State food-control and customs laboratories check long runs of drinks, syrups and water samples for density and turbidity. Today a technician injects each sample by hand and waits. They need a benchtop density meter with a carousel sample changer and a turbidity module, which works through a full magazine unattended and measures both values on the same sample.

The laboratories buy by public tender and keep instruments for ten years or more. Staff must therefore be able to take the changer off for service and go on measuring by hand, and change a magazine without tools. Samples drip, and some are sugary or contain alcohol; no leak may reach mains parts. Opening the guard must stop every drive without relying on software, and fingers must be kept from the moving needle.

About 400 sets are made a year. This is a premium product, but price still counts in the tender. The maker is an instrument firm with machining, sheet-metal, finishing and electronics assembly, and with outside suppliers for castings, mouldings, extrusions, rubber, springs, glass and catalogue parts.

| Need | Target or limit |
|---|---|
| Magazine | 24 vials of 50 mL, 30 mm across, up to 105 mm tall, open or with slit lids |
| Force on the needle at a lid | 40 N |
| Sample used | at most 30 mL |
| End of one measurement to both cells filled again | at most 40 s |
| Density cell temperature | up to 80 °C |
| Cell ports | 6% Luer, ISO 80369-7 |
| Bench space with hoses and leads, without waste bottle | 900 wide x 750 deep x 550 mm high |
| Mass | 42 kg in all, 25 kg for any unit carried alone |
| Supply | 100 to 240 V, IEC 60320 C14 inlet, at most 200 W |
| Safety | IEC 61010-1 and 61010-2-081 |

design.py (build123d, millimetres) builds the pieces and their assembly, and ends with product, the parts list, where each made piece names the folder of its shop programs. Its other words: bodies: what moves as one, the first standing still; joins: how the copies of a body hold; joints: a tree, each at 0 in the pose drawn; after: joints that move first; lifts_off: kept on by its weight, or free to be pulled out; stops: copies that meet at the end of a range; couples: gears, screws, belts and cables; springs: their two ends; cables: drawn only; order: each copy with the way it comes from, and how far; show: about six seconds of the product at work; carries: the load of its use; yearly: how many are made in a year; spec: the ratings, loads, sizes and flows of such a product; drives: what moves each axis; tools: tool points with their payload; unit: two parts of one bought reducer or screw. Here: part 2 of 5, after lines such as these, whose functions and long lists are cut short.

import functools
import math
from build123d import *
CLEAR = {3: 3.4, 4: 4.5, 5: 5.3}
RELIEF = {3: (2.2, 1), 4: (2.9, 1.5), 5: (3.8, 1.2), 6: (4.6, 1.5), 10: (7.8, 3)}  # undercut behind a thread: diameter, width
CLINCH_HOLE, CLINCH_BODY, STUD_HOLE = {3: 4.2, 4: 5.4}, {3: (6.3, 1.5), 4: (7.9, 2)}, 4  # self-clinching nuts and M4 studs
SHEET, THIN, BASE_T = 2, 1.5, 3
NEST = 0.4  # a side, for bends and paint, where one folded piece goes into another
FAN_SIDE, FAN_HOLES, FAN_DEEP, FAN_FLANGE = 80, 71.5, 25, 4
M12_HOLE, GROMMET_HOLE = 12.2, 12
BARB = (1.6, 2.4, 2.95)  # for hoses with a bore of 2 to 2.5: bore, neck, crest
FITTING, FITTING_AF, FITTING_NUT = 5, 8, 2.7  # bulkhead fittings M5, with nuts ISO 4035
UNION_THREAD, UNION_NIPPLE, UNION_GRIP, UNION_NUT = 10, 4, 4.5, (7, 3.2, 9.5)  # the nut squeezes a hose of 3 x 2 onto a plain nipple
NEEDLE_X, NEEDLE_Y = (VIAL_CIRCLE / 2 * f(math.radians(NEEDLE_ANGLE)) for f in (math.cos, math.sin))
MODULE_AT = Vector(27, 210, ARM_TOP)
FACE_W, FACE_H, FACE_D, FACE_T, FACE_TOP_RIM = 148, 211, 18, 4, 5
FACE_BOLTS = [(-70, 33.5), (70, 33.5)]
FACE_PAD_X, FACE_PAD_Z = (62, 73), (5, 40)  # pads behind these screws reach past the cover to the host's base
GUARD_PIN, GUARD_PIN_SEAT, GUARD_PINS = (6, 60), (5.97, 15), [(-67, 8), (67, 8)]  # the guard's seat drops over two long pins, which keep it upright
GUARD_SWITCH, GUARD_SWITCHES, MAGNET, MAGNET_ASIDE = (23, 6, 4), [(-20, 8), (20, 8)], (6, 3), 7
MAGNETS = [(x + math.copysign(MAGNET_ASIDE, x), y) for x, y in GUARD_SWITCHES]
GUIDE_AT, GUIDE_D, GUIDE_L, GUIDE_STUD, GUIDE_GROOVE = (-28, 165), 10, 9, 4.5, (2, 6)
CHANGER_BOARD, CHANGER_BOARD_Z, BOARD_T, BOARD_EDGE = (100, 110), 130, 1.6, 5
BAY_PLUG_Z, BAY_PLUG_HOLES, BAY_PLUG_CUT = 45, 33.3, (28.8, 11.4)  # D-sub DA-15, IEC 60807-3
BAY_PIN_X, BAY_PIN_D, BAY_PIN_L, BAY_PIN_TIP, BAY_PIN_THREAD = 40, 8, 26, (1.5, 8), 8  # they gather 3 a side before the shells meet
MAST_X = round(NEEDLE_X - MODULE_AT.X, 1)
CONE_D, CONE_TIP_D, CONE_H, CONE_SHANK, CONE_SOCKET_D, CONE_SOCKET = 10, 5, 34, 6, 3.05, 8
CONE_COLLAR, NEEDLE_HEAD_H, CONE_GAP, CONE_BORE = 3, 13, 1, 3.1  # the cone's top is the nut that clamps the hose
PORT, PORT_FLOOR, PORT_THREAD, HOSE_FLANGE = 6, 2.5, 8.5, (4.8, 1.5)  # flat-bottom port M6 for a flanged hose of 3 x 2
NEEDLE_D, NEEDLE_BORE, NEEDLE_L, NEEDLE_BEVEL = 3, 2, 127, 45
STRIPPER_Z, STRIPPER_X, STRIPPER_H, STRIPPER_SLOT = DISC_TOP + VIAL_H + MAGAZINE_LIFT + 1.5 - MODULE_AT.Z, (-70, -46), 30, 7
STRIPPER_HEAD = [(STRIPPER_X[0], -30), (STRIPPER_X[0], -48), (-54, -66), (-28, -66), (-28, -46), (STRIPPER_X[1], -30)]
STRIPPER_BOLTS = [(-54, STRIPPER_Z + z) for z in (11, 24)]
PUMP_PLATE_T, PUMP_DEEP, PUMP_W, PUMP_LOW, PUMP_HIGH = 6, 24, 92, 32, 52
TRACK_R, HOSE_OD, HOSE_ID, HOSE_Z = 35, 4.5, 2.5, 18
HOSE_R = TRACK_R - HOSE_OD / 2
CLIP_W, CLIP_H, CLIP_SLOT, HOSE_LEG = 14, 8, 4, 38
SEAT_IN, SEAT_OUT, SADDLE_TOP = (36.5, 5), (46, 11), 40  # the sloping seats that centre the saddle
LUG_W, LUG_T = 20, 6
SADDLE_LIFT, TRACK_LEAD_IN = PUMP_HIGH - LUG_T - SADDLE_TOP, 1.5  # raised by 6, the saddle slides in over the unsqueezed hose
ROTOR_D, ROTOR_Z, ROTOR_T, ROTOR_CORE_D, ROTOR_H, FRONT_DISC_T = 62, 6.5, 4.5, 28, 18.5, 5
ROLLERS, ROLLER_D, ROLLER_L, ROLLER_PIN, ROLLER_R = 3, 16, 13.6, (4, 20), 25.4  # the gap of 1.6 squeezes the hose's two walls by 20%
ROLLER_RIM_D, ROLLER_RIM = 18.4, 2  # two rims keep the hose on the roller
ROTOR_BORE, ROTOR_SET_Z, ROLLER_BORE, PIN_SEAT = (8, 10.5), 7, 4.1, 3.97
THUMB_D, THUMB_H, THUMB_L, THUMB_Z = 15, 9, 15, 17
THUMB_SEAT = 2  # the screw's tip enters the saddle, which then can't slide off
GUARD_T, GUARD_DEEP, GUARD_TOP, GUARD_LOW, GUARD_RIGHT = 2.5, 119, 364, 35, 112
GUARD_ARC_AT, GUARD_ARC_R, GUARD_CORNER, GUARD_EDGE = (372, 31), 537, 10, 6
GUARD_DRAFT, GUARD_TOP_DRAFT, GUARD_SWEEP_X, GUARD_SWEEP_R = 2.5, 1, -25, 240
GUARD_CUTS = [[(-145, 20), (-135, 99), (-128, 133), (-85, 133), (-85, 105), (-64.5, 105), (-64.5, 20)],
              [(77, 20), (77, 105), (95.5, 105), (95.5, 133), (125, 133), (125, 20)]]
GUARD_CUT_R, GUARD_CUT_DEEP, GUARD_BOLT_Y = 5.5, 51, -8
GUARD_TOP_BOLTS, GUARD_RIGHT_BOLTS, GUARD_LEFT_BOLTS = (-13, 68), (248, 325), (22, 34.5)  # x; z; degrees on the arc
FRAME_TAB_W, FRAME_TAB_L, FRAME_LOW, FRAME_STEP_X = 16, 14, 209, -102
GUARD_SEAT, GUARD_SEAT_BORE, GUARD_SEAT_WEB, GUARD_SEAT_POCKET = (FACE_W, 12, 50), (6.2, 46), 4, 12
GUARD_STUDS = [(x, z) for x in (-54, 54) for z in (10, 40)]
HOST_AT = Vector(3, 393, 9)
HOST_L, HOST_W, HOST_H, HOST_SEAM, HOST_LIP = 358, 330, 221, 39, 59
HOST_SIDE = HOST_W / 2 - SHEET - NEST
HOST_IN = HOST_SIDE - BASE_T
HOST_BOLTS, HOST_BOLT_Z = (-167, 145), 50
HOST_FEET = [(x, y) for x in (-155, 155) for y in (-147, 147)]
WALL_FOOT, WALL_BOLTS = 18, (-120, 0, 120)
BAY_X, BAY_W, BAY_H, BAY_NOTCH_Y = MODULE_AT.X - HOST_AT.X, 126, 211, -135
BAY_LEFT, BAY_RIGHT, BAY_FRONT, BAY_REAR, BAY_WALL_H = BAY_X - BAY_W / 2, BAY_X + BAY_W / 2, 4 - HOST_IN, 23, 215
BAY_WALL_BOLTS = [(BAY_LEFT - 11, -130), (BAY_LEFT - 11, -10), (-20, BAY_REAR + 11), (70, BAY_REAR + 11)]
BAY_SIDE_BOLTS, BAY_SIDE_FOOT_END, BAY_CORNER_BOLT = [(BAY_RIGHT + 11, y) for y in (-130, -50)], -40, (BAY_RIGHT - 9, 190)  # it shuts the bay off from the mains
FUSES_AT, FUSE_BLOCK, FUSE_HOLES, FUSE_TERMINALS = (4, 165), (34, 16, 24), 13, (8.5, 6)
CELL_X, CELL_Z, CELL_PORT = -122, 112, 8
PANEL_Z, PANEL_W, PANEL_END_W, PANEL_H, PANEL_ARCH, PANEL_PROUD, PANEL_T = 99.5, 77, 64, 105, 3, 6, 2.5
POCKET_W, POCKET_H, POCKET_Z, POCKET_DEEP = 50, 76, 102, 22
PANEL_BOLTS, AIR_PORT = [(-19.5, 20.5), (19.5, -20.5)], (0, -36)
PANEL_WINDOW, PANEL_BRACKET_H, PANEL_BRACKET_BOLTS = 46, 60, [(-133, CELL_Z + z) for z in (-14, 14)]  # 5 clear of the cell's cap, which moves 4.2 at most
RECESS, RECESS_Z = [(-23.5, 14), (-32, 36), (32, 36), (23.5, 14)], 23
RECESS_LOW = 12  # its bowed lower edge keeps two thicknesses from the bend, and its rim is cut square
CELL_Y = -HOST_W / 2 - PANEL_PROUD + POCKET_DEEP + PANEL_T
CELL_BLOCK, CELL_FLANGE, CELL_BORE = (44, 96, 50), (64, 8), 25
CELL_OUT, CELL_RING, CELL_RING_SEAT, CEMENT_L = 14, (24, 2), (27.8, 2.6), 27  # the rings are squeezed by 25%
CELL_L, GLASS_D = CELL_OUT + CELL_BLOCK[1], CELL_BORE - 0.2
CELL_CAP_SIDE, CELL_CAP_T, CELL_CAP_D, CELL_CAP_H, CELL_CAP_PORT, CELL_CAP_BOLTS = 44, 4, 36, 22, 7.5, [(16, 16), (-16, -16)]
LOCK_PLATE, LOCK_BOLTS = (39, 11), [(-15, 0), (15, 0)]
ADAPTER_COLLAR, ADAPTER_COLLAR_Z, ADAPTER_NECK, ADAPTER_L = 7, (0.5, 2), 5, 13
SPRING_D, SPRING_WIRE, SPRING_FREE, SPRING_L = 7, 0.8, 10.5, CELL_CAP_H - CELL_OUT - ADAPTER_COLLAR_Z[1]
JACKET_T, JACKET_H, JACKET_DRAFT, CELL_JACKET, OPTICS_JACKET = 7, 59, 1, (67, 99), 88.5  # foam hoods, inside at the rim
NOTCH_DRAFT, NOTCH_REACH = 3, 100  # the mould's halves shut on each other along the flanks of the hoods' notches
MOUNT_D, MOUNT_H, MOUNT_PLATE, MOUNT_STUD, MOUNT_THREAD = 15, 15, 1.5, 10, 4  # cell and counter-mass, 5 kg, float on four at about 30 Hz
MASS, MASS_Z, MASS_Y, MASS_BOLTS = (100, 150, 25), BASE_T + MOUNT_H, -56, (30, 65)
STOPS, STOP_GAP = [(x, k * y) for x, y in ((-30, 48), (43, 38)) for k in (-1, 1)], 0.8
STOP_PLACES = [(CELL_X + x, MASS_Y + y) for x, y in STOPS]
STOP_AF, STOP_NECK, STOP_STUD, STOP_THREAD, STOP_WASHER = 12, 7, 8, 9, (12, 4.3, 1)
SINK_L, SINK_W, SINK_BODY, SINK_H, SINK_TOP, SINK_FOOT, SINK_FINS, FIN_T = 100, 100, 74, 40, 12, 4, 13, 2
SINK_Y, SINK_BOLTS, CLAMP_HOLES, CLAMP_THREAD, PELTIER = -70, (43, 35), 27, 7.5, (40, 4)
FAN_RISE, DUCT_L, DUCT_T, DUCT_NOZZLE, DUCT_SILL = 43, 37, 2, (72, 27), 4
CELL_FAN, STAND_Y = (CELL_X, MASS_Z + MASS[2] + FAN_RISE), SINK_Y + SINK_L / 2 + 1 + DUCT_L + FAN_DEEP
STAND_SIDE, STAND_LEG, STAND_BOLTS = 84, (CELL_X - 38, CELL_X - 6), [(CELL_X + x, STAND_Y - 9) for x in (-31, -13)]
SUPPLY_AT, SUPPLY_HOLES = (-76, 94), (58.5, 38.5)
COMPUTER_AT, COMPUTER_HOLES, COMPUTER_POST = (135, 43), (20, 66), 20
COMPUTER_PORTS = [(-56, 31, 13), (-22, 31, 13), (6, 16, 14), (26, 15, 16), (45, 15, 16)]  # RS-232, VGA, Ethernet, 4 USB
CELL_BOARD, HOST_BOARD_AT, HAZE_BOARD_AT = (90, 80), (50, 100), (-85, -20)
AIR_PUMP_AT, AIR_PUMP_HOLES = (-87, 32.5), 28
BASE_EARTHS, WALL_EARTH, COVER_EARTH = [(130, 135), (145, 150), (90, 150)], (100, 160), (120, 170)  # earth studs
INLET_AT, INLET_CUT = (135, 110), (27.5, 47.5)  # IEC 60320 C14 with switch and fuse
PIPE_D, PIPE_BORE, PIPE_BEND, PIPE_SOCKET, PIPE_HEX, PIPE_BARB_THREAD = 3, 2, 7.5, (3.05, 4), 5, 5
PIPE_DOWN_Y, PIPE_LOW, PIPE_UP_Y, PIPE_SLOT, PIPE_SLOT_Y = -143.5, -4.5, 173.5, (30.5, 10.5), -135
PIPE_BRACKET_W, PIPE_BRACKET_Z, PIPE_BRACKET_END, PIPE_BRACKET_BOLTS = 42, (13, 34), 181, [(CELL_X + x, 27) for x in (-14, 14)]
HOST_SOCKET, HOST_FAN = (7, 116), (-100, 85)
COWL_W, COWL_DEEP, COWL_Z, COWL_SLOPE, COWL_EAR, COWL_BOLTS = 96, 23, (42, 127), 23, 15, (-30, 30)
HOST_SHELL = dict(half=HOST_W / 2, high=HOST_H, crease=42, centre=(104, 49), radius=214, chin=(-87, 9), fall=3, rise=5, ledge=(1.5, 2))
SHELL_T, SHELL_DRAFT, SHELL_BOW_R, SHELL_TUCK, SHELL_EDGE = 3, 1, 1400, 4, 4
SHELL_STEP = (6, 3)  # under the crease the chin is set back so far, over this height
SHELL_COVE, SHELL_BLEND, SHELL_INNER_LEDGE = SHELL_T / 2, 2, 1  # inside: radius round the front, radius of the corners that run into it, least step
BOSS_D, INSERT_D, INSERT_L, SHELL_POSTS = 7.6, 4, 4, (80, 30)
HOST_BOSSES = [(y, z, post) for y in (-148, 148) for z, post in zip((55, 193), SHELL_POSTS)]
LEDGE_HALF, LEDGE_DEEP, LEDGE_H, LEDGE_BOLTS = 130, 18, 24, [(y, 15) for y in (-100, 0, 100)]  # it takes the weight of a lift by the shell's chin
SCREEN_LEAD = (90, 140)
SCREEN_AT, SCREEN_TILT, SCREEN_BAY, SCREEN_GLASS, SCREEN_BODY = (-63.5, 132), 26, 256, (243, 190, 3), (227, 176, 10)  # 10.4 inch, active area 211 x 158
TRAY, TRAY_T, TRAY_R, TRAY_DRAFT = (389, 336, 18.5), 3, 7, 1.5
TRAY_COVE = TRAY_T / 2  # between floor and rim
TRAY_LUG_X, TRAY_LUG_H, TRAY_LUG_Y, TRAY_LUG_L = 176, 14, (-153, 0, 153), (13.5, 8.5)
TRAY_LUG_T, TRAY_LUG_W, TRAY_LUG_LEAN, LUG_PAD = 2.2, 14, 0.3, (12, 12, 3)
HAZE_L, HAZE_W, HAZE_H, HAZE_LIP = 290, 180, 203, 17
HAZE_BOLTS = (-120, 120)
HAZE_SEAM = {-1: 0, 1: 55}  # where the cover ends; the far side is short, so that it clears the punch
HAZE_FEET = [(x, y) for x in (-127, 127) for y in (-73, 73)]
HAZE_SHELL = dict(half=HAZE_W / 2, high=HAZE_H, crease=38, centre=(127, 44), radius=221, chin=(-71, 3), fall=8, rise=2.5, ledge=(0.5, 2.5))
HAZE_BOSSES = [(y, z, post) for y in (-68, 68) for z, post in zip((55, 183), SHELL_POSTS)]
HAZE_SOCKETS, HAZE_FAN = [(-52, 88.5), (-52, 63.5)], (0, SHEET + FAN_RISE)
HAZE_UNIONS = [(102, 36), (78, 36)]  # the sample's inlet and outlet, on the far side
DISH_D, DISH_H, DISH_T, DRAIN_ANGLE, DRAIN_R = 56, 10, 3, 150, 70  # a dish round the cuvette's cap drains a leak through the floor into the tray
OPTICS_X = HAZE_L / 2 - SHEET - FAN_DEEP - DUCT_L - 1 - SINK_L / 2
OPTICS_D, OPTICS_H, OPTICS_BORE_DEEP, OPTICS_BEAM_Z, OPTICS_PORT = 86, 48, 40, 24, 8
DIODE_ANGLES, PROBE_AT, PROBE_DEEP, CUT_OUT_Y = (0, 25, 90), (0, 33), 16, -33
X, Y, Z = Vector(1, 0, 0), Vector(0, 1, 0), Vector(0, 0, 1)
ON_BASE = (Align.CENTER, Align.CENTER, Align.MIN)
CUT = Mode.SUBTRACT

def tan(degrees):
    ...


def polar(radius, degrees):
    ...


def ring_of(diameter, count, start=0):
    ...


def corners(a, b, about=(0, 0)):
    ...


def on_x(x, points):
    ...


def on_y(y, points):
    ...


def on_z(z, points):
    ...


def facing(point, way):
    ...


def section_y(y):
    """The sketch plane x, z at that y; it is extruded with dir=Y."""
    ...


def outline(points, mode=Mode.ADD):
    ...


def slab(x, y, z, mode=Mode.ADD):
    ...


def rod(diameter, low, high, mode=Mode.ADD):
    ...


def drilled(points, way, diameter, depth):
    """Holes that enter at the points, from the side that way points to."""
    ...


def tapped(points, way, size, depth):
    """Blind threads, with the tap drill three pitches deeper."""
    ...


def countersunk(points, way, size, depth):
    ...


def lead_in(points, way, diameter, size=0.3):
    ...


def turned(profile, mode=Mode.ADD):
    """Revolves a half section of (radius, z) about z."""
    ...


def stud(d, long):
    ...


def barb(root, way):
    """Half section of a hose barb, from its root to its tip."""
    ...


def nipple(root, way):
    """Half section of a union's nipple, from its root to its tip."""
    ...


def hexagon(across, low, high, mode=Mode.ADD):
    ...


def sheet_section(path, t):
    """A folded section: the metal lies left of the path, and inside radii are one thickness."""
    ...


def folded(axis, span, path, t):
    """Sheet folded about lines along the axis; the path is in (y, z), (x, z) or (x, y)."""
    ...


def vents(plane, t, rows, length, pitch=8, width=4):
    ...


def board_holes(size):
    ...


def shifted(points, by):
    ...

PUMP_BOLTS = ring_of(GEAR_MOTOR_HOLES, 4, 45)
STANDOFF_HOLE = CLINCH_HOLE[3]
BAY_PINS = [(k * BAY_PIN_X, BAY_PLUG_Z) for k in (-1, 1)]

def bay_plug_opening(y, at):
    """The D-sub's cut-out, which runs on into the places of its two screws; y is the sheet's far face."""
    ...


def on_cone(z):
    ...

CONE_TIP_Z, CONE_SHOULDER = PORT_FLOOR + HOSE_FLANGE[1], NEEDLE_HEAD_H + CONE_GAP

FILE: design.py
def make_needle_cone():
    bore, (neck, wide) = CONE_BORE / 2, RELIEF[PORT]
    with BuildPart() as cone:
        turned([(bore, CONE_TIP_Z), (neck / 2, CONE_TIP_Z), (neck / 2, CONE_TIP_Z + 0.8), (PORT / 2, CONE_TIP_Z + 1.5), (PORT / 2, CONE_SHOULDER - wide),
                (neck / 2, CONE_SHOULDER - wide), (neck / 2, CONE_SHOULDER), on_cone(CONE_SHOULDER), on_cone(CONE_H), (bore, CONE_H)])
    return cone.part


def make_needle():
    with BuildPart() as needle:
        rod(NEEDLE_D, -NEEDLE_L, 0)
        rod(NEEDLE_BORE, -NEEDLE_L, 0, CUT)
        split(bisect_by=Plane(origin=(0, 0, NEEDLE_D / 2 - NEEDLE_L), z_dir=(-tan(NEEDLE_BEVEL), 0, 1)))
    return needle.part


def make_hose_guide():
    r, (near, far) = GUIDE_D / 2, GUIDE_GROOVE
    with BuildPart() as guide:
        turned([*stud(3, GUIDE_STUD), (r, 0), (r, near), (r - 2, near), (r - 2, far), (r, far), (r, GUIDE_L - 1), (r - 1, GUIDE_L), (0, GUIDE_L)])
    return guide.part


def make_stripper():
    neck, needle_y = STRIPPER_HEAD[0][1], NEEDLE_Y - MODULE_AT.Y
    with BuildPart() as stripper:
        folded("x", STRIPPER_X, [(neck, STRIPPER_Z), (0, STRIPPER_Z), (0, STRIPPER_Z + STRIPPER_H)], SHEET)
        with BuildSketch(Plane.XY.offset(STRIPPER_Z)) as head:
            outline(STRIPPER_HEAD)
            fillet(head.vertices().filter_by(lambda v: v.Y < neck - 1), 3)
            with Locations((MAST_X, needle_y - 10)):
                SlotCenterToCenter(20, STRIPPER_SLOT, rotation=90, mode=CUT)
        extrude(amount=SHEET)
        drilled(on_y(0, STRIPPER_BOLTS), Y, CLEAR[3], SHEET)
    return stripper.part


def make_bay_pin():
    r, (tip, cone) = BAY_PIN_D / 2, BAY_PIN_TIP
    with BuildPart() as pin:
        turned([(0, 0), (r, 0), (r, BAY_PIN_L - cone), (tip / 2, BAY_PIN_L), (0, BAY_PIN_L)])
        tapped([(0, 0, 0)], -Z, 4, BAY_PIN_THREAD)
    return pin.part


def board_blank(size):
    with BuildPart() as board:
        with BuildSketch():
            Rectangle(*size)
            with Locations(*board_holes(size)):
                Circle(1.6, mode=CUT)
        extrude(amount=BOARD_T)
    return board.part


def make_changer_board():
    return board_blank(CHANGER_BOARD)


def make_cell_board():
    return board_blank(CELL_BOARD)


# ================================================================ pump
ROLLER_PLACES = ring_of(2 * ROLLER_R, ROLLERS, 90)


def make_pump_base():
    half = PUMP_W / 2
    with BuildPart() as base:
        with BuildSketch() as plan:
            outline([(-half, -PUMP_LOW), (half, -PUMP_LOW), (half, 30), (LUG_W, PUMP_HIGH), (-LUG_W, PUMP_HIGH), (-half, 30)])
        extrude(amount=PUMP_PLATE_T)
        with BuildSketch():
            for side in (-1, 1):
                outline([(side * x, y) for x, y in (SEAT_IN, SEAT_OUT, (half, -4), (SEAT_IN[0], -4))])
                with Locations((side * HOSE_R, CLIP_H / 2 - PUMP_LOW)):
                    Rectangle(CLIP_W, CLIP_H)
            with Locations((0, PUMP_HIGH - LUG_T / 2)):
                Rectangle(LUG_W, LUG_T)
        extrude(amount=PUMP_DEEP)
        with BuildSketch(section_y(-PUMP_LOW)):  # the hose is pushed into these slots
            with Locations((-HOSE_R, PUMP_DEEP), (HOSE_R, PUMP_DEEP)):
                SlotCenterToCenter(2 * (PUMP_DEEP - HOSE_Z), CLIP_SLOT, rotation=90)
        extrude(amount=CLIP_H, dir=Y, mode=CUT)
        drilled([(0, 0, PUMP_PLATE_T)], Z, 9, PUMP_PLATE_T)
        countersunk(on_z(PUMP_PLATE_T, PUMP_BOLTS), Z, 3, PUMP_PLATE_T)
        drilled([(0, PUMP_HIGH, THUMB_Z)], Y, 4, LUG_T)
    return base.part


def make_pump_saddle():
    right = [(0, SEAT_IN[1]), SEAT_IN, SEAT_OUT, (SEAT_OUT[0], 24), (22, SADDLE_TOP), (0, SADDLE_TOP)]
    with BuildPart() as saddle:
        with BuildSketch():
            outline(right[1:-1] + [(-x, y) for x, y in right[-2:0:-1]])
            Circle(TRACK_R, mode=CUT)
        extrude(amount=PUMP_DEEP - PUMP_PLATE_T)
        lead_in([(0, 0, 0)], -Z, 2 * TRACK_R, TRACK_LEAD_IN)
        drilled([(0, SADDLE_TOP, THUMB_Z - PUMP_PLATE_T)], Y, 4.2, THUMB_SEAT)
    return saddle.part


def make_pump_rotor():
    r, core = ROTOR_D / 2, ROTOR_CORE_D / 2
    with BuildPart() as rotor:
        turned([(0, 0), (r - 0.5, 0), (r, 0.5), (r, ROTOR_T - 0.5), (r - 0.5, ROTOR_T), (core, ROTOR_T), (core, ROTOR_H), (0, ROTOR_H)])
        drilled([(0, 0, 0)], -Z, *ROTOR_BORE)
        lead_in([(0, 0, 0)], -Z, ROTOR_BORE[0])
        drilled([(0, 0, ROTOR_H)], Z, 4, ROTOR_H)
        drilled(on_z(0, ROLLER_PLACES), -Z, PIN_SEAT, ROTOR_T)
        drilled([(0, -core, ROTOR_SET_Z)], -Y, 3, core)
    return rotor.part


def make_rotor_disc():
    r = ROTOR_D / 2
    with BuildPart() as disc:
        turned([(0, 0), (r - 0.5, 0), (r, 0.5), (r, FRONT_DISC_T - 1.5), (r - 1.5, FRONT_DISC_T), (0, FRONT_DISC_T)])
        countersunk([(0, 0, FRONT_DISC_T)], Z, 4, FRONT_DISC_T)
        drilled(on_z(0, ROLLER_PLACES), -Z, ROLLER_PIN[0] + 0.1, 3)
    return disc.part


def make_roller():
    r, rim, bore, far = ROLLER_D / 2, ROLLER_RIM_D / 2, ROLLER_BORE / 2, ROLLER_L - ROLLER_RIM
    with BuildPart() as roller:
        turned([(bore, 0), (rim - 0.5, 0), (rim, 0.5), (rim, ROLLER_RIM), (r, ROLLER_RIM), (r, far), (rim, far), (rim, ROLLER_L - 0.5), (rim - 0.5, ROLLER_L),
                (bore, ROLLER_L)])
    return roller.part


def make_saddle_screw():
    r = THUMB_D / 2
    with BuildPart() as screw:
        turned([*stud(4, THUMB_L), (r - 1, 0), (r, 1), (r, THUMB_H - 1), (r - 1, THUMB_H), (0, THUMB_H)])
    return screw.part


# ================================================================ guard
def guard_lines(inset, depth):
    """Top, right side and radius of the left side, so far in from the skin and forward from the back edge."""
    return (GUARD_TOP - inset - depth * tan(GUARD_TOP_DRAFT), GUARD_RIGHT - inset - depth * tan(GUARD_DRAFT),
            GUARD_ARC_R - inset - depth * tan(GUARD_DRAFT))


def guard_outline(inset, depth, low):
    top, right, radius = guard_lines(inset, depth)
    arc = lambda z: (GUARD_ARC_AT[0] - math.sqrt(radius ** 2 - (z - GUARD_ARC_AT[1]) ** 2), z)
    with BuildSketch() as shape:
        with BuildLine():
            Polyline(arc(low), (right, low), (right, top), arc(top))
            ThreePointArc(arc(top), arc((top + low) / 2), arc(low))
        make_face()
        fillet(shape.vertices().group_by(Axis.Y)[-1], GUARD_CORNER - inset)
    return shape.sketch


@functools.cache
def guard_form(inset, back=0):
    """The full form of the guard's skin, or of its inside, before it is trimmed."""
    front, sweep = inset - GUARD_DEEP, GUARD_SWEEP_R - inset
    end = (GUARD_SWEEP_X - sweep * math.sin(math.radians(35)), front + sweep * (1 - math.cos(math.radians(35))))
    ends = [section_y(-depth) * guard_outline(inset, depth, GUARD_LOW - 18 + depth * tan(GUARD_DRAFT)) for depth in (-back, GUARD_DEEP + 2)]
    with BuildPart() as form:
        loft(ends, ruled=True)
        with BuildSketch():
            with BuildLine():
                Polyline(end, (end[0], 30), (130, 30), (130, front), (GUARD_SWEEP_X, front))
                TangentArc((GUARD_SWEEP_X, front), end, tangent=(-1, 0))
            make_face()
        extrude(amount=GUARD_TOP + 10, mode=Mode.INTERSECT)
        fillet(form.edges().filter_by(lambda e: e.bounding_box().max.Y < -GUARD_DEEP / 2 and e.bounding_box().max.Z > GUARD_LOW
                                      and abs(e.center().X - GUARD_SWEEP_X) > 0.01), GUARD_EDGE - inset)
    return form.part


def guard_cuts():
    with BuildSketch() as cuts:
        for points in GUARD_CUTS:
            outline(points)
        fillet(cuts.vertices().filter_by(lambda v: v.Y > GUARD_LOW and v.X < GUARD_RIGHT and (v.X, v.Y) != GUARD_CUTS[0][1]), GUARD_CUT_R)
        fillet(cuts.vertices().sort_by_distance(GUARD_CUTS[0][1])[0], 60)
    return cuts.sketch


def guard_bolts():
    """Each screw's place on the guard's inside, and the wall's outward direction there."""
    top, right, radius = guard_lines(GUARD_T, -GUARD_BOLT_Y)
    spots = [((x, top), (0, 1), GUARD_TOP_DRAFT) for x in GUARD_TOP_BOLTS] + [((right, z), (1, 0), GUARD_DRAFT) for z in GUARD_RIGHT_BOLTS]
    spots += [(shifted([polar(radius, 180 - a)], GUARD_ARC_AT)[0], polar(1, 180 - a), GUARD_DRAFT) for a in GUARD_LEFT_BOLTS]
    return [(Vector(x, GUARD_BOLT_Y, z), Vector(u, -tan(draft), w).normalized()) for (x, z), (u, w), draft in spots]


def make_guard():
    skin, room, cuts = guard_form(0), guard_form(GUARD_T, 2), guard_cuts()
    with BuildPart() as guard:
        add(skin)
        add(room, mode=CUT)
        split(bisect_by=Plane.XY.offset(GUARD_LOW))
        extrude(section_y(-GUARD_DEEP - 1) * cuts, amount=GUARD_CUT_DEEP + 1, dir=Y, mode=CUT)
        for at, way in guard_bolts():
            drilled([at + way * (GUARD_T + 1)], way, 4, GUARD_T + 2)
    return guard.part


FRAME_SEAT = MODULE_AT.Z + FACE_H


def make_guard_frame():
    plate = guard_outline(GUARD_T + 2 * SHEET + 1, 0, FRAME_LOW)
    with BuildPart() as frame:
        extrude(section_y(0) * plate, amount=SHEET, dir=Y)
        slab((MODULE_AT.X - FACE_W / 2 - 1, GUARD_RIGHT), (0, SHEET), (FRAME_LOW, FRAME_SEAT + 0.5), CUT)
        slab((-200, FRAME_STEP_X), (0, SHEET), (FRAME_LOW, FRAME_SEAT - 4), CUT)
        drilled(on_y(0, shifted(GUARD_STUDS, (MODULE_AT.X, FRAME_SEAT))), -Y, STUD_HOLE, SHEET)
        for at, way in guard_bolts():  # tabs, bent forward to the guard's draft
            out = Vector(way.X, 0, way.Z).normalized()
            lean = way.Y / out.dot(way)
            tab = [(lean * (FRAME_TAB_L + GUARD_BOLT_Y), -FRAME_TAB_L), (lean * (GUARD_BOLT_Y - SHEET), SHEET), (-10, SHEET)]
            extrude(Plane(origin=(at.X, 0, at.Z), x_dir=out, z_dir=out.cross(Y)) * sheet_section(tab, SHEET), amount=FRAME_TAB_W / 2, both=True)
            drilled([at], way, CLINCH_HOLE[3], SHEET + 0.1)
    return frame.part


def make_guard_seat():
    """From the middle of the face's top front edge."""
    (wide, deep, high), (bore, long) = GUARD_SEAT, GUARD_SEAT_BORE
    with BuildPart() as seat:
        with BuildSketch(section_y(SHEET)):
            RectangleRounded(wide, high, 2, align=(Align.CENTER, Align.MIN))
        extrude(amount=deep, dir=Y)
        drilled(on_y(SHEET + deep, GUARD_STUDS), Y, CLEAR[4], deep)
        drilled(on_y(SHEET + deep, GUARD_STUDS), Y, GUARD_SEAT_POCKET, deep - GUARD_SEAT_WEB)
        drilled(on_z(0, GUARD_PINS), -Z, bore, long)
        lead_in(on_z(0, GUARD_PINS), -Z, bore, 1)
        drilled(on_z(0, MAGNETS), -Z, MAGNET[0] + 0.1, MAGNET[1] + 0.1)
    return seat.part


# ================================================================ front shells and tray
def round_ridges(form):
    """Rounds the sharp ridges of a shell's inside, all but the rim's: they are the corners between its walls."""
    ridges = []
    for edge in form.edges().filter_by(lambda e: e.bounding_box().max.X < -1):
        middle = edge.position_at(0.5)
        a, b = (face.normal_at(middle) for face in form.faces() if edge in face.edges())
        if a.get_angle(b) > 5:
            ridges.append(edge)
    fillet(ridges, SHELL_COVE)


def shell_form(inset, half, high, crease, centre, radius, chin, fall, rise, ledge):
    """The skin of a front shell, or its inside. The rim lies on x = 0 and the front bulges toward -x."""
    reach = radius - centre[0] + 5
    nose = (centre[0] - math.sqrt(radius ** 2 - (crease - centre[1]) ** 2), crease)
    step = (nose[0] + SHELL_STEP[0], crease - SHELL_STEP[1])
    under = Vector(*chin) + (Vector(*chin) - Vector(*step))
    with BuildSketch() as side:
        with Locations(centre):
            Circle(radius)
        outline([(-reach - 20, crease), nose, step, (under.X, under.Y), (20, under.Y), (20, 2 * high), (-reach - 20, 2 * high)], mode=Mode.INTERSECT)
        if inset:
            offset(amount=-inset, kind=Kind.INTERSECTION)
            fillet(side.vertices().sort_by_distance(nose)[:2], SHELL_BLEND)
    ends = []
    for depth, set_in in zip((-1, reach), (max(v, SHELL_INNER_LEDGE) for v in ledge)) if inset else zip((0, reach), ledge):
        wide, top, low = half - inset - depth * tan(SHELL_DRAFT), high - inset - depth * tan(fall), inset + depth * tan(rise)
        tucked = wide - SHELL_TUCK * (crease - low) / crease
        with BuildSketch(Plane.YZ.offset(-depth)) as end:
            right = [(tucked, low), (wide - set_in, step[1]), (wide, crease), (wide, top)]
            outline([(-tucked, low), *right, *[(-y, z) for y, z in right[:0:-1]]])
            if inset:
                fillet(end.vertices(), SHELL_BLEND)
            else:
                fillet(end.vertices().filter_by(lambda v: not step[1] - 0.01 < v.Y < crease + 0.01), SHELL_EDGE)
        ends.append(end.sketch)
    with BuildPart() as form:
        bow = Axis((SHELL_BOW_R - reach, 0, 0), Z)
        revolve((Plane.XZ * side.sketch).rotate(bow, -10), bow, 20)
        loft(ends, ruled=True, mode=Mode.INTERSECT)
        if inset:
            round_ridges(form)
    return form.part


SCREEN = Plane(origin=(SCREEN_AT[0], 0, SCREEN_AT[1]), x_dir=-Y, z_dir=Vector(-1, 0, tan(SCREEN_TILT)))


def screen_bay(inset):
    """The flat between the two cheeks, on which the touch screen sits."""
    half = SCREEN_BAY / 2 + inset
    with BuildPart() as bay:
        with BuildSketch(SCREEN.offset(-inset)):
            Rectangle(2 * half, 400)
        extrude(amount=60, taper=-10)
        fillet(bay.edges().filter_by(lambda e: abs(abs(e.center().Y) - half) < 0.01), SHELL_COVE + inset)
    return bay.part


def screen_window():
    with BuildPart() as window:
        with BuildSketch(Plane.YZ):
            with Locations((0, SCREEN_AT[1])):
                RectangleRounded(SCREEN_BODY[0] + 6, SCREEN_BODY[1] * math.cos(math.radians(SCREEN_TILT)) + 7, 3)
        extrude(amount=-130, taper=SHELL_DRAFT)
    return window.part


@functools.cache
def host_shell_form(inset):
    form, bay = shell_form(inset, **HOST_SHELL), screen_bay(inset)
    with BuildPart() as shell:
        add(form)
        add(bay, mode=CUT)
        if inset:
            round_ridges(shell)
    return shell.part


@functools.cache
def haze_shell_form(inset):
    return shell_form(inset, **HAZE_SHELL)


def shell_bosses(bosses, within):
    """Bosses for heat-set inserts, which stand on the inside of the front."""
    with BuildPart() as posts:
        with Locations(*[facing((-post, y, z), -X) for y, z, post in bosses]):
            Cone(BOSS_D / 2, BOSS_D / 2 + 0.4, 40, align=ON_BASE)
            Cone(INSERT_D / 2 + 0.02, INSERT_D / 2 - 0.38, 40, align=ON_BASE, mode=CUT)
        add(within, mode=Mode.INTERSECT)
    return posts.part


def make_host_shell():
    skin, room, window = host_shell_form(0), host_shell_form(SHELL_T), screen_window()
    bosses = shell_bosses(HOST_BOSSES, skin)
    with BuildPart() as shell:
        add(skin)
        add(room, mode=CUT)
        add(bosses)
        add(window, mode=CUT)
    return shell.part


def make_haze_shell():
    skin, room = haze_shell_form(0), haze_shell_form(SHELL_T)
    bosses = shell_bosses(HAZE_BOSSES, skin)
    with BuildPart() as shell:
        add(skin)
        add(room, mode=CUT)
        add(bosses)
    return shell.part


def tray_form(inset):
    with BuildPart() as form:
        with BuildSketch(Plane.XY.offset(TRAY[2])):
            RectangleRounded(TRAY[0] - 2 * inset, TRAY[1] - 2 * inset, TRAY_R - inset)
        extrude(amount=inset - TRAY[2], taper=TRAY_DRAFT)
        if inset:
            fillet(form.faces().sort_by(Axis.Z)[0].edges(), TRAY_COVE)
    return form.part


def make_tray():
    skin, room = tray_form(0), tray_form(TRAY_T)
    with BuildPart() as tray:
        add(skin)
        add(room, mode=CUT)
        for y in TRAY_LUG_Y:  # ribbed lugs hook behind the density meter
            for z, lean, long in zip((0, -TRAY_LUG_H), (0, TRAY_LUG_LEAN), TRAY_LUG_L):
                with BuildSketch(Plane.XY.offset(z)):
                    with Locations((TRAY_LUG_X + lean, y)):
                        Rectangle(long, TRAY_LUG_T - 2 * lean, align=(Align.MIN, Align.CENTER))
                        Rectangle(TRAY_LUG_T - 2 * lean, TRAY_LUG_W - 2 * lean, align=(Align.MIN, Align.CENTER))
            loft(ruled=True)
    return tray.part


# ================================================================ density meter
WALL_BOLT_X = HOST_L / 2 - 11
END_WALL_BOLTS = [(k * WALL_BOLT_X, y) for k in (-1, 1) for y in WALL_BOLTS]

MASS_HOLES = corners(*MASS_BOLTS)
SINK_HOLES = corners(*SINK_BOLTS)
CLAMP_BOLTS = corners(CLAMP_HOLES, CLAMP_HOLES)
SUPPLY_BOLTS = corners(*SUPPLY_HOLES, SUPPLY_AT)
COMPUTER_BOLTS = corners(*COMPUTER_HOLES, COMPUTER_AT)
HOST_BOARD_BOLTS = shifted(board_holes(CELL_BOARD), HOST_BOARD_AT)
AIR_PUMP_BOLTS = [(AIR_PUMP_AT[0] + k * AIR_PUMP_HOLES, AIR_PUMP_AT[1]) for k in (-1, 1)]
COWL_EAR_Z = (COWL_Z[0] - COWL_SLOPE - COWL_EAR / 2 + 0.5, COWL_Z[1] + COWL_SLOPE + COWL_EAR / 2 + 1)
COWL_HOLES = [(y, z) for y in COWL_BOLTS for z in COWL_EAR_Z]
BAY_Z = MODULE_AT.Z - HOST_AT.Z
FUSE_BOLTS = [(FUSES_AT[0] + k * FUSE_HOLES, FUSES_AT[1]) for k in (-1, 1)]


def make_host_base():
    with BuildPart() as base:
        folded("x", (-HOST_L / 2, HOST_L / 2), [(-HOST_SIDE, HOST_LIP), (-HOST_SIDE, 0), (HOST_SIDE, 0), (HOST_SIDE, HOST_LIP)], BASE_T)
        slab((BAY_LEFT, BAY_RIGHT), (-HOST_W / 2, BAY_NOTCH_Y), (0, HOST_LIP), CUT)
        with BuildSketch(section_y(-HOST_SIDE)) as recess:
            rim = shifted(RECESS, (CELL_X, 0))
            with BuildLine():
                Polyline(*rim)
                ThreePointArc(rim[-1], (CELL_X, RECESS_LOW), rim[0])
            make_face()
            fillet(recess.vertices(), 4)
        extrude(amount=BASE_T, dir=Y, mode=CUT)
        for side in (-1, 1):
            drilled(on_y(side * HOST_SIDE, [(x, HOST_BOLT_Z) for x in HOST_BOLTS]), Y * side, CLEAR[4], BASE_T)
        drilled(on_y(-HOST_SIDE, shifted(FACE_BOLTS, (BAY_X, BAY_Z))), -Y, 3, BASE_T)
        with BuildSketch():
            with Locations((CELL_X, PIPE_SLOT_Y)):
                SlotOverall(*PIPE_SLOT, rotation=90)
        extrude(amount=BASE_T, mode=CUT)
        drilled(on_y(HOST_SIDE, PIPE_BRACKET_BOLTS), Y, CLINCH_HOLE[4], BASE_T)
        drilled(on_z(0, STOP_PLACES), -Z, STOP_NECK + 2 * STOP_GAP, BASE_T)
        drilled(on_z(0, HOST_FEET), -Z, CLINCH_HOLE[4], BASE_T)
        drilled(on_z(0, BASE_EARTHS), -Z, STUD_HOLE, BASE_T)
        drilled(on_z(0, shifted(MASS_HOLES, (CELL_X, MASS_Y)) + END_WALL_BOLTS + BAY_WALL_BOLTS + BAY_SIDE_BOLTS + STAND_BOLTS), -Z, CLEAR[4], BASE_T)
        drilled(on_z(0, SUPPLY_BOLTS + COMPUTER_BOLTS + AIR_PUMP_BOLTS), -Z, CLEAR[3], BASE_T)
        drilled(on_z(0, HOST_BOARD_BOLTS), -Z, STANDOFF_HOLE, BASE_T)
        vents(Plane(origin=(CELL_X, SINK_Y + 8, BASE_T)), BASE_T, 14, 44)
    return base.part


def make_host_cover():
    half = HOST_W / 2
    with BuildPart() as cover:
        folded("x", (-HOST_L / 2, HOST_L / 2), [(half, HOST_SEAM), (half, HOST_H), (-half, HOST_H), (-half, HOST_SEAM)], SHEET)
        slab((BAY_LEFT - 1, BAY_RIGHT + 1), (-half, SHEET - half), (0, BAY_H), CUT)
        slab((BAY_X - FACE_W / 2, BAY_X + FACE_W / 2), (-half, SHEET - half), (0, BAY_Z + FACE_PAD_Z[1] + 1), CUT)
        drilled(on_y(half, [COVER_EARTH]), Y, STUD_HOLE, SHEET)
        with BuildSketch(section_y(-half)):
            with Locations((CELL_X, POCKET_Z)):
                RectangleRounded(POCKET_W + 2 * PANEL_T + 1, POCKET_H + 2 * PANEL_T + 1, 8)
        extrude(amount=SHEET, dir=Y, mode=CUT)
        for side in (-1, 1):
            drilled(on_y(side * half, [(x, HOST_BOLT_Z) for x in HOST_BOLTS]), Y * side, CLEAR[4], SHEET)
    return cover.part


def end_wall(bolt):
    """An end wall with its outside on x = 0 and its flanges toward -x; the cover's screws stand at x = bolt."""
    top, inner = HOST_H - SHEET, HOST_IN - NEST
    flat = inner - 2 * SHEET - 1
    folded("y", (-flat, flat), [(-WALL_FOOT, BASE_T), (0, BASE_T), (0, top), (-WALL_FOOT, top)], SHEET)
    slab((-SHEET, 0), (-HOST_SIDE, HOST_SIDE), (HOST_LIP + 3, top - 2 * SHEET - 1))
    slab((-SHEET, 0), (-inner, inner), (BASE_T + 2 * SHEET + 1, HOST_BOLT_Z - 11))
    folded("z", (HOST_BOLT_Z - 9, HOST_BOLT_Z + 9), [(bolt - 8, -inner), (0, -inner), (0, inner), (bolt - 8, inner)], SHEET)
    drilled(on_z(BASE_T, [(WALL_BOLT_X - HOST_L / 2, y) for y in WALL_BOLTS]), -Z, CLINCH_HOLE[4], SHEET)
    for side in (-1, 1):
        drilled([(bolt, side * inner, HOST_BOLT_Z)], Y * side, CLINCH_HOLE[4], SHEET)


def make_front_wall():
    with BuildPart() as wall:
        end_wall(-HOST_L / 2 - HOST_BOLTS[0])
        drilled(on_x(0, [b[:2] for b in HOST_BOSSES]), X, CLEAR[3], SHEET)
        drilled([(0, -SCREEN_LEAD[0], SCREEN_LEAD[1])], X, GROMMET_HOLE, SHEET)
        drilled([(0, -y, z) for y, z in PANEL_BRACKET_BOLTS], X, CLEAR[4], SHEET)
        drilled(on_x(0, LEDGE_BOLTS), X, CLINCH_HOLE[4], SHEET)
    return wall.part


def make_ledge():
    """On the front wall's outside, 0.2 over the shell's floor."""
    low = SHELL_T + 0.2
    with BuildPart() as ledge:
        folded("y", (-LEDGE_HALF, LEDGE_HALF), [(-LEDGE_DEEP, low + LEDGE_DEEP * tan(HOST_SHELL["rise"])), (0, low), (0, LEDGE_H)], SHEET)
        drilled(on_x(0, LEDGE_BOLTS), X, CLEAR[4], SHEET)
    return ledge.part


def fan_opening(x, at, t):
    for column in (-16, 16):
        vents(Plane(origin=(x, at[0] + column, at[1]), x_dir=Y, z_dir=X), t, 8, 28)
    drilled(on_x(x, corners(FAN_HOLES / 2, FAN_HOLES / 2, at)), X, CLEAR[4], t)


COMPUTER_Z = BASE_T + COMPUTER_POST


def make_rear_wall():
    with BuildPart() as wall:
        end_wall(HOST_BOLTS[1] - HOST_L / 2)
        fan_opening(0, HOST_FAN, SHEET)
        drilled(on_x(0, shifted(COWL_HOLES, (HOST_FAN[0], 0))), X, CLINCH_HOLE[4], SHEET)
        drilled(on_x(0, [WALL_EARTH]), X, STUD_HOLE, SHEET)
        drilled(on_x(0, [HOST_SOCKET]), X, M12_HOLE, SHEET)
        with BuildSketch(Plane.YZ):
            with Locations(INLET_AT):
                RectangleRounded(*INLET_CUT, 1)
            for y, wide, high in COMPUTER_PORTS:
                with Locations((COMPUTER_AT[1] + y, COMPUTER_Z + BOARD_T + high / 2)):
                    RectangleRounded(wide + 1, high + 1, 0.4)
        extrude(amount=-SHEET, mode=CUT)
    return wall.part


def make_cowl():
    low, high = COWL_Z
    half, flat = COWL_W / 2, COWL_W / 2 - 2 * THIN - 0.3
    with BuildPart() as cowl:
        folded("y", (-flat, flat), [(0, high + COWL_SLOPE + COWL_EAR), (0, high + COWL_SLOPE - THIN / 2), (COWL_DEEP - THIN, high + THIN / 2),
                                    (COWL_DEEP - THIN, low - THIN / 2), (0, low - COWL_SLOPE + THIN / 2), (0, low - COWL_SLOPE - COWL_EAR + 2)], THIN)
        folded("z", (low + 2, high - 2), [(0, -half), (COWL_DEEP, -half), (COWL_DEEP, half), (0, half)], THIN)
        for y in (-half, half - THIN):
            with BuildSketch(section_y(y)):
                edge = COWL_DEEP - 2 * THIN - 1
                outline([(0, low - COWL_SLOPE + 1), (edge, low - 3), (edge, high + 3), (0, high + COWL_SLOPE - 1)])
            extrude(amount=THIN, dir=Y)
        vents(Plane(origin=(COWL_DEEP, 0, (low + high) / 2), x_dir=Y, z_dir=X), THIN, 9, 70)
        drilled(on_x(0, COWL_HOLES), -X, CLEAR[4], THIN)
    return cowl.part


def make_bay_wall():
    left, rear, right = BAY_LEFT - SHEET, BAY_REAR + SHEET, BAY_RIGHT - SHEET
    with BuildPart() as wall:
        folded("z", (BASE_T + 2 * SHEET + 1, BAY_WALL_H), [(right, rear), (left, rear), (left, BAY_FRONT)], SHEET)
        folded("y", (BAY_FRONT, rear - 2 * SHEET - 1), [(left - WALL_FOOT + SHEET, BASE_T), (BAY_LEFT, BASE_T), (BAY_LEFT, 20)], SHEET)
        folded("x", (left + 2 * SHEET + 1, right), [(BAY_REAR, 20), (BAY_REAR, BASE_T), (BAY_REAR + WALL_FOOT, BASE_T)], SHEET)
        drilled(on_z(BASE_T, BAY_WALL_BOLTS), -Z, CLINCH_HOLE[4], SHEET)
        drilled(on_y(rear, [*shifted(BAY_PINS, (BAY_X, BAY_Z)), BAY_CORNER_BOLT]), Y, CLEAR[4], SHEET)
        drilled(on_y(rear, FUSE_BOLTS), Y, CLEAR[3], SHEET)
        bay_plug_opening(rear, (BAY_X, BAY_Z + BAY_PLUG_Z))
    return wall.part


def make_bay_side():
    right, rear = BAY_RIGHT + SHEET, BAY_REAR + 2 * SHEET
    with BuildPart() as side:
        folded("z", (20, BAY_WALL_H), [(right, BAY_FRONT), (right, rear), (BAY_RIGHT - WALL_FOOT, rear)], SHEET)
        slab((BAY_RIGHT, right), (BAY_FRONT, BAY_REAR - 1), (BASE_T + 2 * SHEET + 1, 20))
        folded("y", (BAY_FRONT, BAY_SIDE_FOOT_END), [(BAY_RIGHT, 20), (BAY_RIGHT, BASE_T), (BAY_RIGHT + WALL_FOOT, BASE_T)], SHEET)
        drilled(on_z(BASE_T, BAY_SIDE_BOLTS), -Z, CLINCH_HOLE[4], SHEET)
        drilled(on_y(rear, [BAY_CORNER_BOLT]), Y, CLINCH_HOLE[4], SHEET)
        vents(Plane(origin=(right, HOST_FAN[0], 130), x_dir=Y, z_dir=X), SHEET, 4, 50, pitch=12)
    return side.part


def make_fan_stand():
    with BuildPart() as stand:
        folded("x", STAND_LEG, [(STAND_Y + SHEET - WALL_FOOT, BASE_T), (STAND_Y + SHEET, BASE_T), (STAND_Y + SHEET, CELL_FAN[1])], SHEET)
        with BuildSketch(section_y(STAND_Y)):
            with Locations(CELL_FAN):
                RectangleRounded(STAND_SIDE, STAND_SIDE, 4)
        extrude(amount=SHEET, dir=Y)
        drilled(on_y(STAND_Y, [CELL_FAN]), -Y, FAN_SIDE - 4, SHEET)
        drilled(on_y(STAND_Y, corners(FAN_HOLES / 2, FAN_HOLES / 2, CELL_FAN)), -Y, CLEAR[4], SHEET)
        drilled(on_z(BASE_T, STAND_BOLTS), -Z, CLINCH_HOLE[4], SHEET)
    return stand.part


def duct_form(out):
    """The duct's skin, or its inside: z runs from the fan's face toward the heat sink, and y is up. The collar is stretched over the fan's flange."""
    collar, nozzle = (0, FAN_SIDE - 0.4, FAN_SIDE - 0.4, 4), (DUCT_SILL + DUCT_NOZZLE[1] / 2 - FAN_RISE, *DUCT_NOZZLE, 2)
    stations = [(-FAN_FLANGE, collar), (1, collar), (DUCT_L, nozzle)] if out else [(-FAN_FLANGE, collar), (0, collar), (DUCT_L - 1, nozzle), (DUCT_L, nozzle)]
    with BuildPart() as form:
        for z, (y, wide, high, corner) in stations:
            with BuildSketch(Plane.XY.offset(z)):
                with Locations((0, y)):
                    RectangleRounded(wide + 2 * out, high + 2 * out, corner + out)
        loft(ruled=True)
    return form.part


def make_air_duct():
    skin, room = duct_form(DUCT_T), duct_form(0)
    with BuildPart() as duct:
        add(skin)
        add(room, mode=CUT)
    return duct.part


def panel_frame(inset):
    """The cell panel's raised frame: z points out of the cover, from the middle of the pocket."""
    half, end, high, y = PANEL_W / 2 - inset, PANEL_END_W / 2 + 2 - inset, PANEL_H / 2 - inset, PANEL_Z - POCKET_Z
    with BuildPart() as frame:
        with BuildSketch() as barrel:
            with BuildLine():
                ThreePointArc((end, y - high), (half, y), (end, y + high - PANEL_ARCH))
                ThreePointArc((end, y + high - PANEL_ARCH), (0, y + high), (-end, y + high - PANEL_ARCH))
                ThreePointArc((-end, y + high - PANEL_ARCH), (-half, y), (-end, y - high))
                Line((-end, y - high), (end, y - high))
            make_face()
            fillet(barrel.vertices(), 8 - inset)
        extrude(amount=PANEL_PROUD - inset, taper=5)
    return frame.part


def panel_pocket(outset):
    with BuildPart() as pocket:
        with BuildSketch(Plane.XY.offset(PANEL_PROUD)):
            RectangleRounded(POCKET_W + 2 * outset, POCKET_H + 2 * outset, 5 + outset)
        extrude(amount=-POCKET_DEEP - outset, taper=2)
    return pocket.part


PANEL_FLOOR = PANEL_PROUD - POCKET_DEEP
PANEL_HOLES = [(shifted(points, (0, CELL_Z - POCKET_Z)), diameter)
               for points, diameter in ((PANEL_BOLTS, CLEAR[3]), ([(0, 0)], PANEL_WINDOW), ([AIR_PORT], CLEAR[FITTING]))]


def make_cell_panel():
    frame, hollow, tub, pocket = panel_frame(0), panel_frame(PANEL_T), panel_pocket(PANEL_T), panel_pocket(0)
    with BuildPart() as panel:
        add(frame)
        add(hollow, mode=CUT)
        add(tub)
        add(pocket, mode=CUT)
        for points, diameter in PANEL_HOLES:
            drilled(on_z(PANEL_FLOOR, points), Z, diameter, PANEL_T)
    return panel.part


def make_panel_bracket():
    wall, holes = SHEET - HOST_L / 2, shifted(PANEL_BOLTS, (CELL_X, CELL_Z))
    with BuildPart() as bracket:
        folded("z", (CELL_Z - PANEL_BRACKET_H / 2, CELL_Z + PANEL_BRACKET_H / 2),
               [(wall, PANEL_BRACKET_BOLTS[0][0] + 9), (wall, CELL_Y), (CELL_X + PANEL_BRACKET_H / 2, CELL_Y)], SHEET)
        drilled([(CELL_X, CELL_Y, CELL_Z)], -Y, PANEL_WINDOW, SHEET)
        drilled(on_y(CELL_Y, holes), -Y, CLINCH_HOLE[3], SHEET)
        drilled(on_x(wall, PANEL_BRACKET_BOLTS), -X, CLINCH_HOLE[4], SHEET)
    return bracket.part


def make_recess_plate():
    with BuildPart() as plate:
        with BuildSketch():
            RectangleRounded(74, 33, 2)
            Circle(CLEAR[FITTING] / 2, mode=CUT)
        extrude(amount=THIN)
    return plate.part


PIPE_PATH = [(THIN - HOST_IN + PIPE_HEX - PIPE_SOCKET[1], RECESS_Z), (PIPE_DOWN_Y, RECESS_Z), (PIPE_DOWN_Y, PIPE_LOW), (PIPE_UP_Y, PIPE_LOW),
             (PIPE_UP_Y, PIPE_BRACKET_Z[0] - PIPE_HEX + PIPE_SOCKET[1])]


def make_return_pipe():
    with BuildPart() as pipe:
        with BuildLine(Plane.YZ) as path:
            FilletPolyline(*PIPE_PATH, radius=PIPE_BEND)
        with BuildSketch(Plane(origin=(0, *PIPE_PATH[0]), z_dir=Y)):
            Circle(PIPE_D / 2)
            Circle(PIPE_BORE / 2, mode=CUT)
        sweep(path=path.line)
    return pipe.part


def pipe_end(thread, tip):
    """A bulkhead end that is brazed onto the pipe. Its hexagon lies behind the wall, at z = 0."""
    r, (neck, wide) = FITTING / 2, RELIEF[FITTING]
    with BuildPart() as end:
        hexagon(FITTING_AF, -PIPE_HEX, 0)
        turned([(BARB[0] / 2, 0), (neck / 2, 0), (neck / 2, wide), (r, wide), (r, thread - 0.4), (r - 0.4, thread), *tip(thread, 1)])
        drilled([(0, 0, -PIPE_HEX)], -Z, BARB[0], PIPE_HEX)
        drilled([(0, 0, -PIPE_HEX)], -Z, *PIPE_SOCKET)
    return end.part


def make_pipe_barb():
    return pipe_end(PIPE_BARB_THREAD, barb)


def make_pipe_union():
    return pipe_end(UNION_THREAD, nipple)


def make_pipe_bracket():
    low, high = PIPE_BRACKET_Z
    with BuildPart() as bracket:
        folded("x", (CELL_X - PIPE_BRACKET_W / 2, CELL_X + PIPE_BRACKET_W / 2), [(HOST_SIDE, high), (HOST_SIDE, low), (PIPE_BRACKET_END, low)], SHEET)
        drilled(on_y(HOST_SIDE, PIPE_BRACKET_BOLTS), -Y, CLEAR[4], SHEET)
        drilled([(CELL_X, PIPE_UP_Y, low)], -Z, CLEAR[FITTING], SHEET)
    return bracket.part


STOP_L = MASS_Z + STOP_GAP


def make_stop_pin():
    """It hangs from the counter-mass at z = 0."""
    r, shoulder = STOP_NECK / 2, MOUNT_H - STOP_GAP
    with BuildPart() as pin:
        turned([*stud(6, STOP_STUD), (r, 0), (r, STOP_L - 0.3), (r - 0.3, STOP_L), (0, STOP_L)])
        hexagon(STOP_AF, 0, shoulder)
        tapped([(0, 0, STOP_L)], Z, 4, STOP_THREAD)
    return pin.part


def make_counter_mass():
    with BuildPart() as mass:
        Box(*MASS, align=ON_BASE)
        tapped(on_z(0, MASS_HOLES), -Z, 4, MOUNT_STUD + 1.5)
        tapped(on_z(0, STOPS), -Z, 6, STOP_STUD + 2)
        tapped(on_z(MASS[2], shifted(SINK_HOLES, (0, SINK_Y - MASS_Y))), Z, 4, 8)
    return mass.part


def sink_section():
    pitch = (SINK_BODY - FIN_T) / (SINK_FINS - 1)
    with BuildSketch() as section:
        Rectangle(SINK_BODY, SINK_H, align=(Align.CENTER, Align.MIN))
        Rectangle(SINK_W, SINK_FOOT, align=(Align.CENTER, Align.MIN))
        with GridLocations(pitch, 0, SINK_FINS - 1, 1):
            RectangleRounded(pitch - FIN_T, 2 * (SINK_H - SINK_TOP), 1.5, mode=CUT)
    return section.sketch


def make_heat_sink():
    section = sink_section()
    with BuildPart() as sink:
        extrude(section_y(-SINK_L / 2) * section, amount=SINK_L, dir=Y)
        drilled(on_z(SINK_FOOT, SINK_HOLES), Z, CLEAR[4], SINK_FOOT)
        tapped(on_z(SINK_H, CLAMP_BOLTS), Z, 4, CLAMP_THREAD)
    return sink.part


CELL_CLAMP_Y = SINK_Y - CELL_Y
HEAD_BOLTS, CELL_PORTS = [(-16, 18), (16, 18)], [(-CELL_PORT, 0), (CELL_PORT, 0)]


def make_cell_block():
    """About the cell's axis, from the glass's front."""
    wide, long, high = CELL_BLOCK
    with BuildPart() as block:
        slab((-wide / 2, wide / 2), (CELL_OUT, CELL_L), (-high / 2, high / 2))
        slab((-CELL_FLANGE[0] / 2, CELL_FLANGE[0] / 2), (CELL_OUT, CELL_L), (-high / 2, CELL_FLANGE[1] - high / 2))
        drilled([(0, CELL_OUT, 0)], -Y, CELL_BORE, long)
        drilled([(0, CELL_OUT, 0)], -Y, CELL_RING_SEAT[0], CEMENT_L + CELL_RING_SEAT[1])
        drilled([(0, CELL_L, 0)], Y, *CELL_RING_SEAT)
        drilled(on_z(-high / 2, shifted(CLAMP_BOLTS, (0, CELL_CLAMP_Y))), -Z, CLEAR[4], CELL_FLANGE[1])
        tapped(on_y(CELL_OUT, CELL_CAP_BOLTS), -Y, 3, 9)
        tapped(on_y(CELL_L, HEAD_BOLTS), Y, 3, 7)
    return block.part


def make_cell_cap():
    with BuildPart() as cap:
        with BuildSketch():
            RectangleRounded(CELL_CAP_SIDE, CELL_CAP_SIDE, 3)
        extrude(amount=CELL_CAP_T)
        rod(CELL_CAP_D, CELL_CAP_T, CELL_CAP_H)
        drilled([(0, 0, 0)], -Z, CELL_BORE + 0.2, CELL_OUT + 0.2)
        drilled(on_z(CELL_CAP_H, CELL_PORTS), Z, CELL_CAP_PORT, CELL_CAP_H)
        drilled(on_z(CELL_CAP_T, CELL_CAP_BOLTS), Z, CLEAR[3], CELL_CAP_T)
        tapped(on_z(CELL_CAP_H, LOCK_BOLTS), Z, 3, 7)
    return cap.part


def make_lock_plate():
    with BuildPart() as plate:
        with BuildSketch():
            SlotOverall(*LOCK_PLATE)
            with Locations(*CELL_PORTS):
                Circle(ADAPTER_NECK / 2 + 0.15, mode=CUT)
            with Locations(*LOCK_BOLTS):
                Circle(CLEAR[3] / 2, mode=CUT)
        extrude(amount=SHEET)
    return plate.part


def make_adapter_spring():
    return sleeve(SPRING_D, SPRING_D - 2 * SPRING_WIRE, SPRING_L)


def jacket_form(rim, out):
    """The skin of a foam hood, or its inside; the rim lies on the heat sink."""
    with BuildPart() as form:
        with BuildSketch():
            if rim == OPTICS_JACKET:
                Circle(rim / 2 + out)
            else:
                RectangleRounded(rim[0] + 2 * out, rim[1] + 2 * out, 4 + out)
        extrude(amount=JACKET_H + out, taper=JACKET_DRAFT)
        fillet(form.faces().sort_by(Axis.Z)[-1].edges(), 2 + out)
    return form.part


def jacket_notches(notches):
    """The notches in a hood's wall (angle, width, height), as bars from its middle outward."""
    with BuildPart() as bars:
        for angle, wide, high in notches:
            flare = wide / 2 + high * tan(NOTCH_DRAFT)
            with BuildSketch(Plane.YZ.rotated((0, 0, angle))):
                outline([(-flare, 0), (flare, 0), (wide / 2, high), (-wide / 2, high)])
            extrude(amount=NOTCH_REACH)
    return bars.part


def jacket_room(rim, notches, holes=()):
    """A hood's inside, with the notches in its wall and the holes in its top (place, diameter)."""
    inside, bars = jacket_form(rim, 0), jacket_notches(notches)
    with BuildPart() as room:
        add(inside)
        add(bars)
        for at, diameter in holes:
            with BuildSketch(Plane.XY.offset(JACKET_H - 1)):
                with Locations(at):
                    Circle(diameter / 2)
            extrude(amount=JACKET_T + 2, taper=JACKET_DRAFT)
    return room.part


CELL_NOTCHES = [(-90, CELL_CAP_SIDE + 1, PELTIER[1] + (CELL_BLOCK[2] + CELL_CAP_SIDE + 1) / 2), (90, CELL_BLOCK[0] + 1, JACKET_H - 1)]


def make_cell_jacket():
    skin, room = jacket_form(CELL_JACKET, JACKET_T), jacket_room(CELL_JACKET, CELL_NOTCHES)
    with BuildPart() as jacket:
        add(skin)
        add(room, mode=CUT)
    return jacket.part


# ================================================================ turbidity module
HAZE_SIDE = HAZE_W / 2 - SHEET - NEST
HAZE_COVER_BOLTS = {side: [(x, seam + HAZE_LIP / 2) for x in HAZE_BOLTS] for side, seam in HAZE_SEAM.items()}
HAZE_SINK_BOLTS = [(OPTICS_X + y, x) for x, y in SINK_HOLES]
HAZE_BOARD_BOLTS = shifted(board_holes(CELL_BOARD), HAZE_BOARD_AT)
DRAIN_AT, DRAIN_Z = shifted([polar(DRAIN_R, DRAIN_ANGLE)], (OPTICS_X, 0))[0], DISH_T + HOSE_OD / 2 + 0.25


def make_haze_base():
    end, top, flat = HAZE_L / 2, HAZE_H - SHEET - 1.2, HAZE_SIDE - 2 * SHEET - 1
    with BuildPart() as base:
        folded("y", (-flat, flat), [(-end, top), (-end, 0), (end, 0), (end, top)], SHEET)
        folded("x", (2 * SHEET + 1 - end, end - 2 * SHEET - 1), [(-HAZE_SIDE, HAZE_LIP), (-HAZE_SIDE, 0), (HAZE_SIDE, 0), (HAZE_SIDE, HAZE_SEAM[1] + HAZE_LIP)], SHEET)
        for side in (-1, 1):
            slab((side * end, side * (end - SHEET)), (-HAZE_SIDE, HAZE_SIDE), (2 * SHEET + 1, top))
            drilled(on_y(side * HAZE_SIDE, HAZE_COVER_BOLTS[side]), Y * side, CLINCH_HOLE[4], SHEET)
        drilled(on_z(0, HAZE_FEET + HAZE_SINK_BOLTS), -Z, CLINCH_HOLE[4], SHEET)
        drilled(on_z(0, HAZE_BOARD_BOLTS), -Z, STANDOFF_HOLE, SHEET)
        vents(Plane(origin=(-75, 50, SHEET)), SHEET, 6, 60)
        drilled(on_x(-end, [b[:2] for b in HAZE_BOSSES]), -X, CLEAR[3], SHEET)
        fan_opening(end, HAZE_FAN, SHEET)
        drilled(on_x(end, HAZE_SOCKETS), X, M12_HOLE, SHEET)
        drilled(on_y(HAZE_SIDE, HAZE_UNIONS), Y, CLEAR[FITTING], SHEET)
        drilled(on_z(0, [DRAIN_AT]), -Z, GROMMET_HOLE, SHEET)
    return base.part


def make_haze_cover():
    half = HAZE_W / 2
    with BuildPart() as cover:
        folded("x", (-HAZE_L / 2, HAZE_L / 2), [(half, HAZE_SEAM[1]), (half, HAZE_H), (-half, HAZE_H), (-half, HAZE_SEAM[-1])], SHEET)
        for side in (-1, 1):
            drilled(on_y(side * half, HAZE_COVER_BOLTS[side]), Y * side, CLEAR[4], SHEET)
    return cover.part


def make_optics_block():
    with BuildPart() as block:
        rod(OPTICS_D, 0, OPTICS_H)
        drilled([(0, 0, OPTICS_H)], Z, CELL_BORE, OPTICS_BORE_DEEP)
        drilled([(0, 0, OPTICS_H)], Z, *CELL_RING_SEAT)
        tapped([(-y, x, OPTICS_H) for x, y in CELL_CAP_BOLTS], Z, 3, 9)
        drilled(on_z(OPTICS_H, CLAMP_BOLTS), Z, CLEAR[4], OPTICS_H)
        drilled(on_z(OPTICS_H, [PROBE_AT]), Z, CLEAR[4], PROBE_DEEP)
        for angle in (180, *DIODE_ANGLES):
            drilled([(*polar(OPTICS_D / 2, angle), OPTICS_BEAM_Z)], Vector(*polar(1, angle)), OPTICS_PORT, OPTICS_D / 2)
    return block.part


OPTICS_NOTCHES = [(180, 28, PELTIER[1]), *[(angle, OPTICS_PORT + 1, PELTIER[1] + OPTICS_BEAM_Z + 4.5) for angle in (180, *DIODE_ANGLES)]]
OPTICS_HOLES = [((0, 0), CELL_CAP_D - 0.2), (PROBE_AT, 8), ((-16, CUT_OUT_Y), 7)]  # the first grips the cap
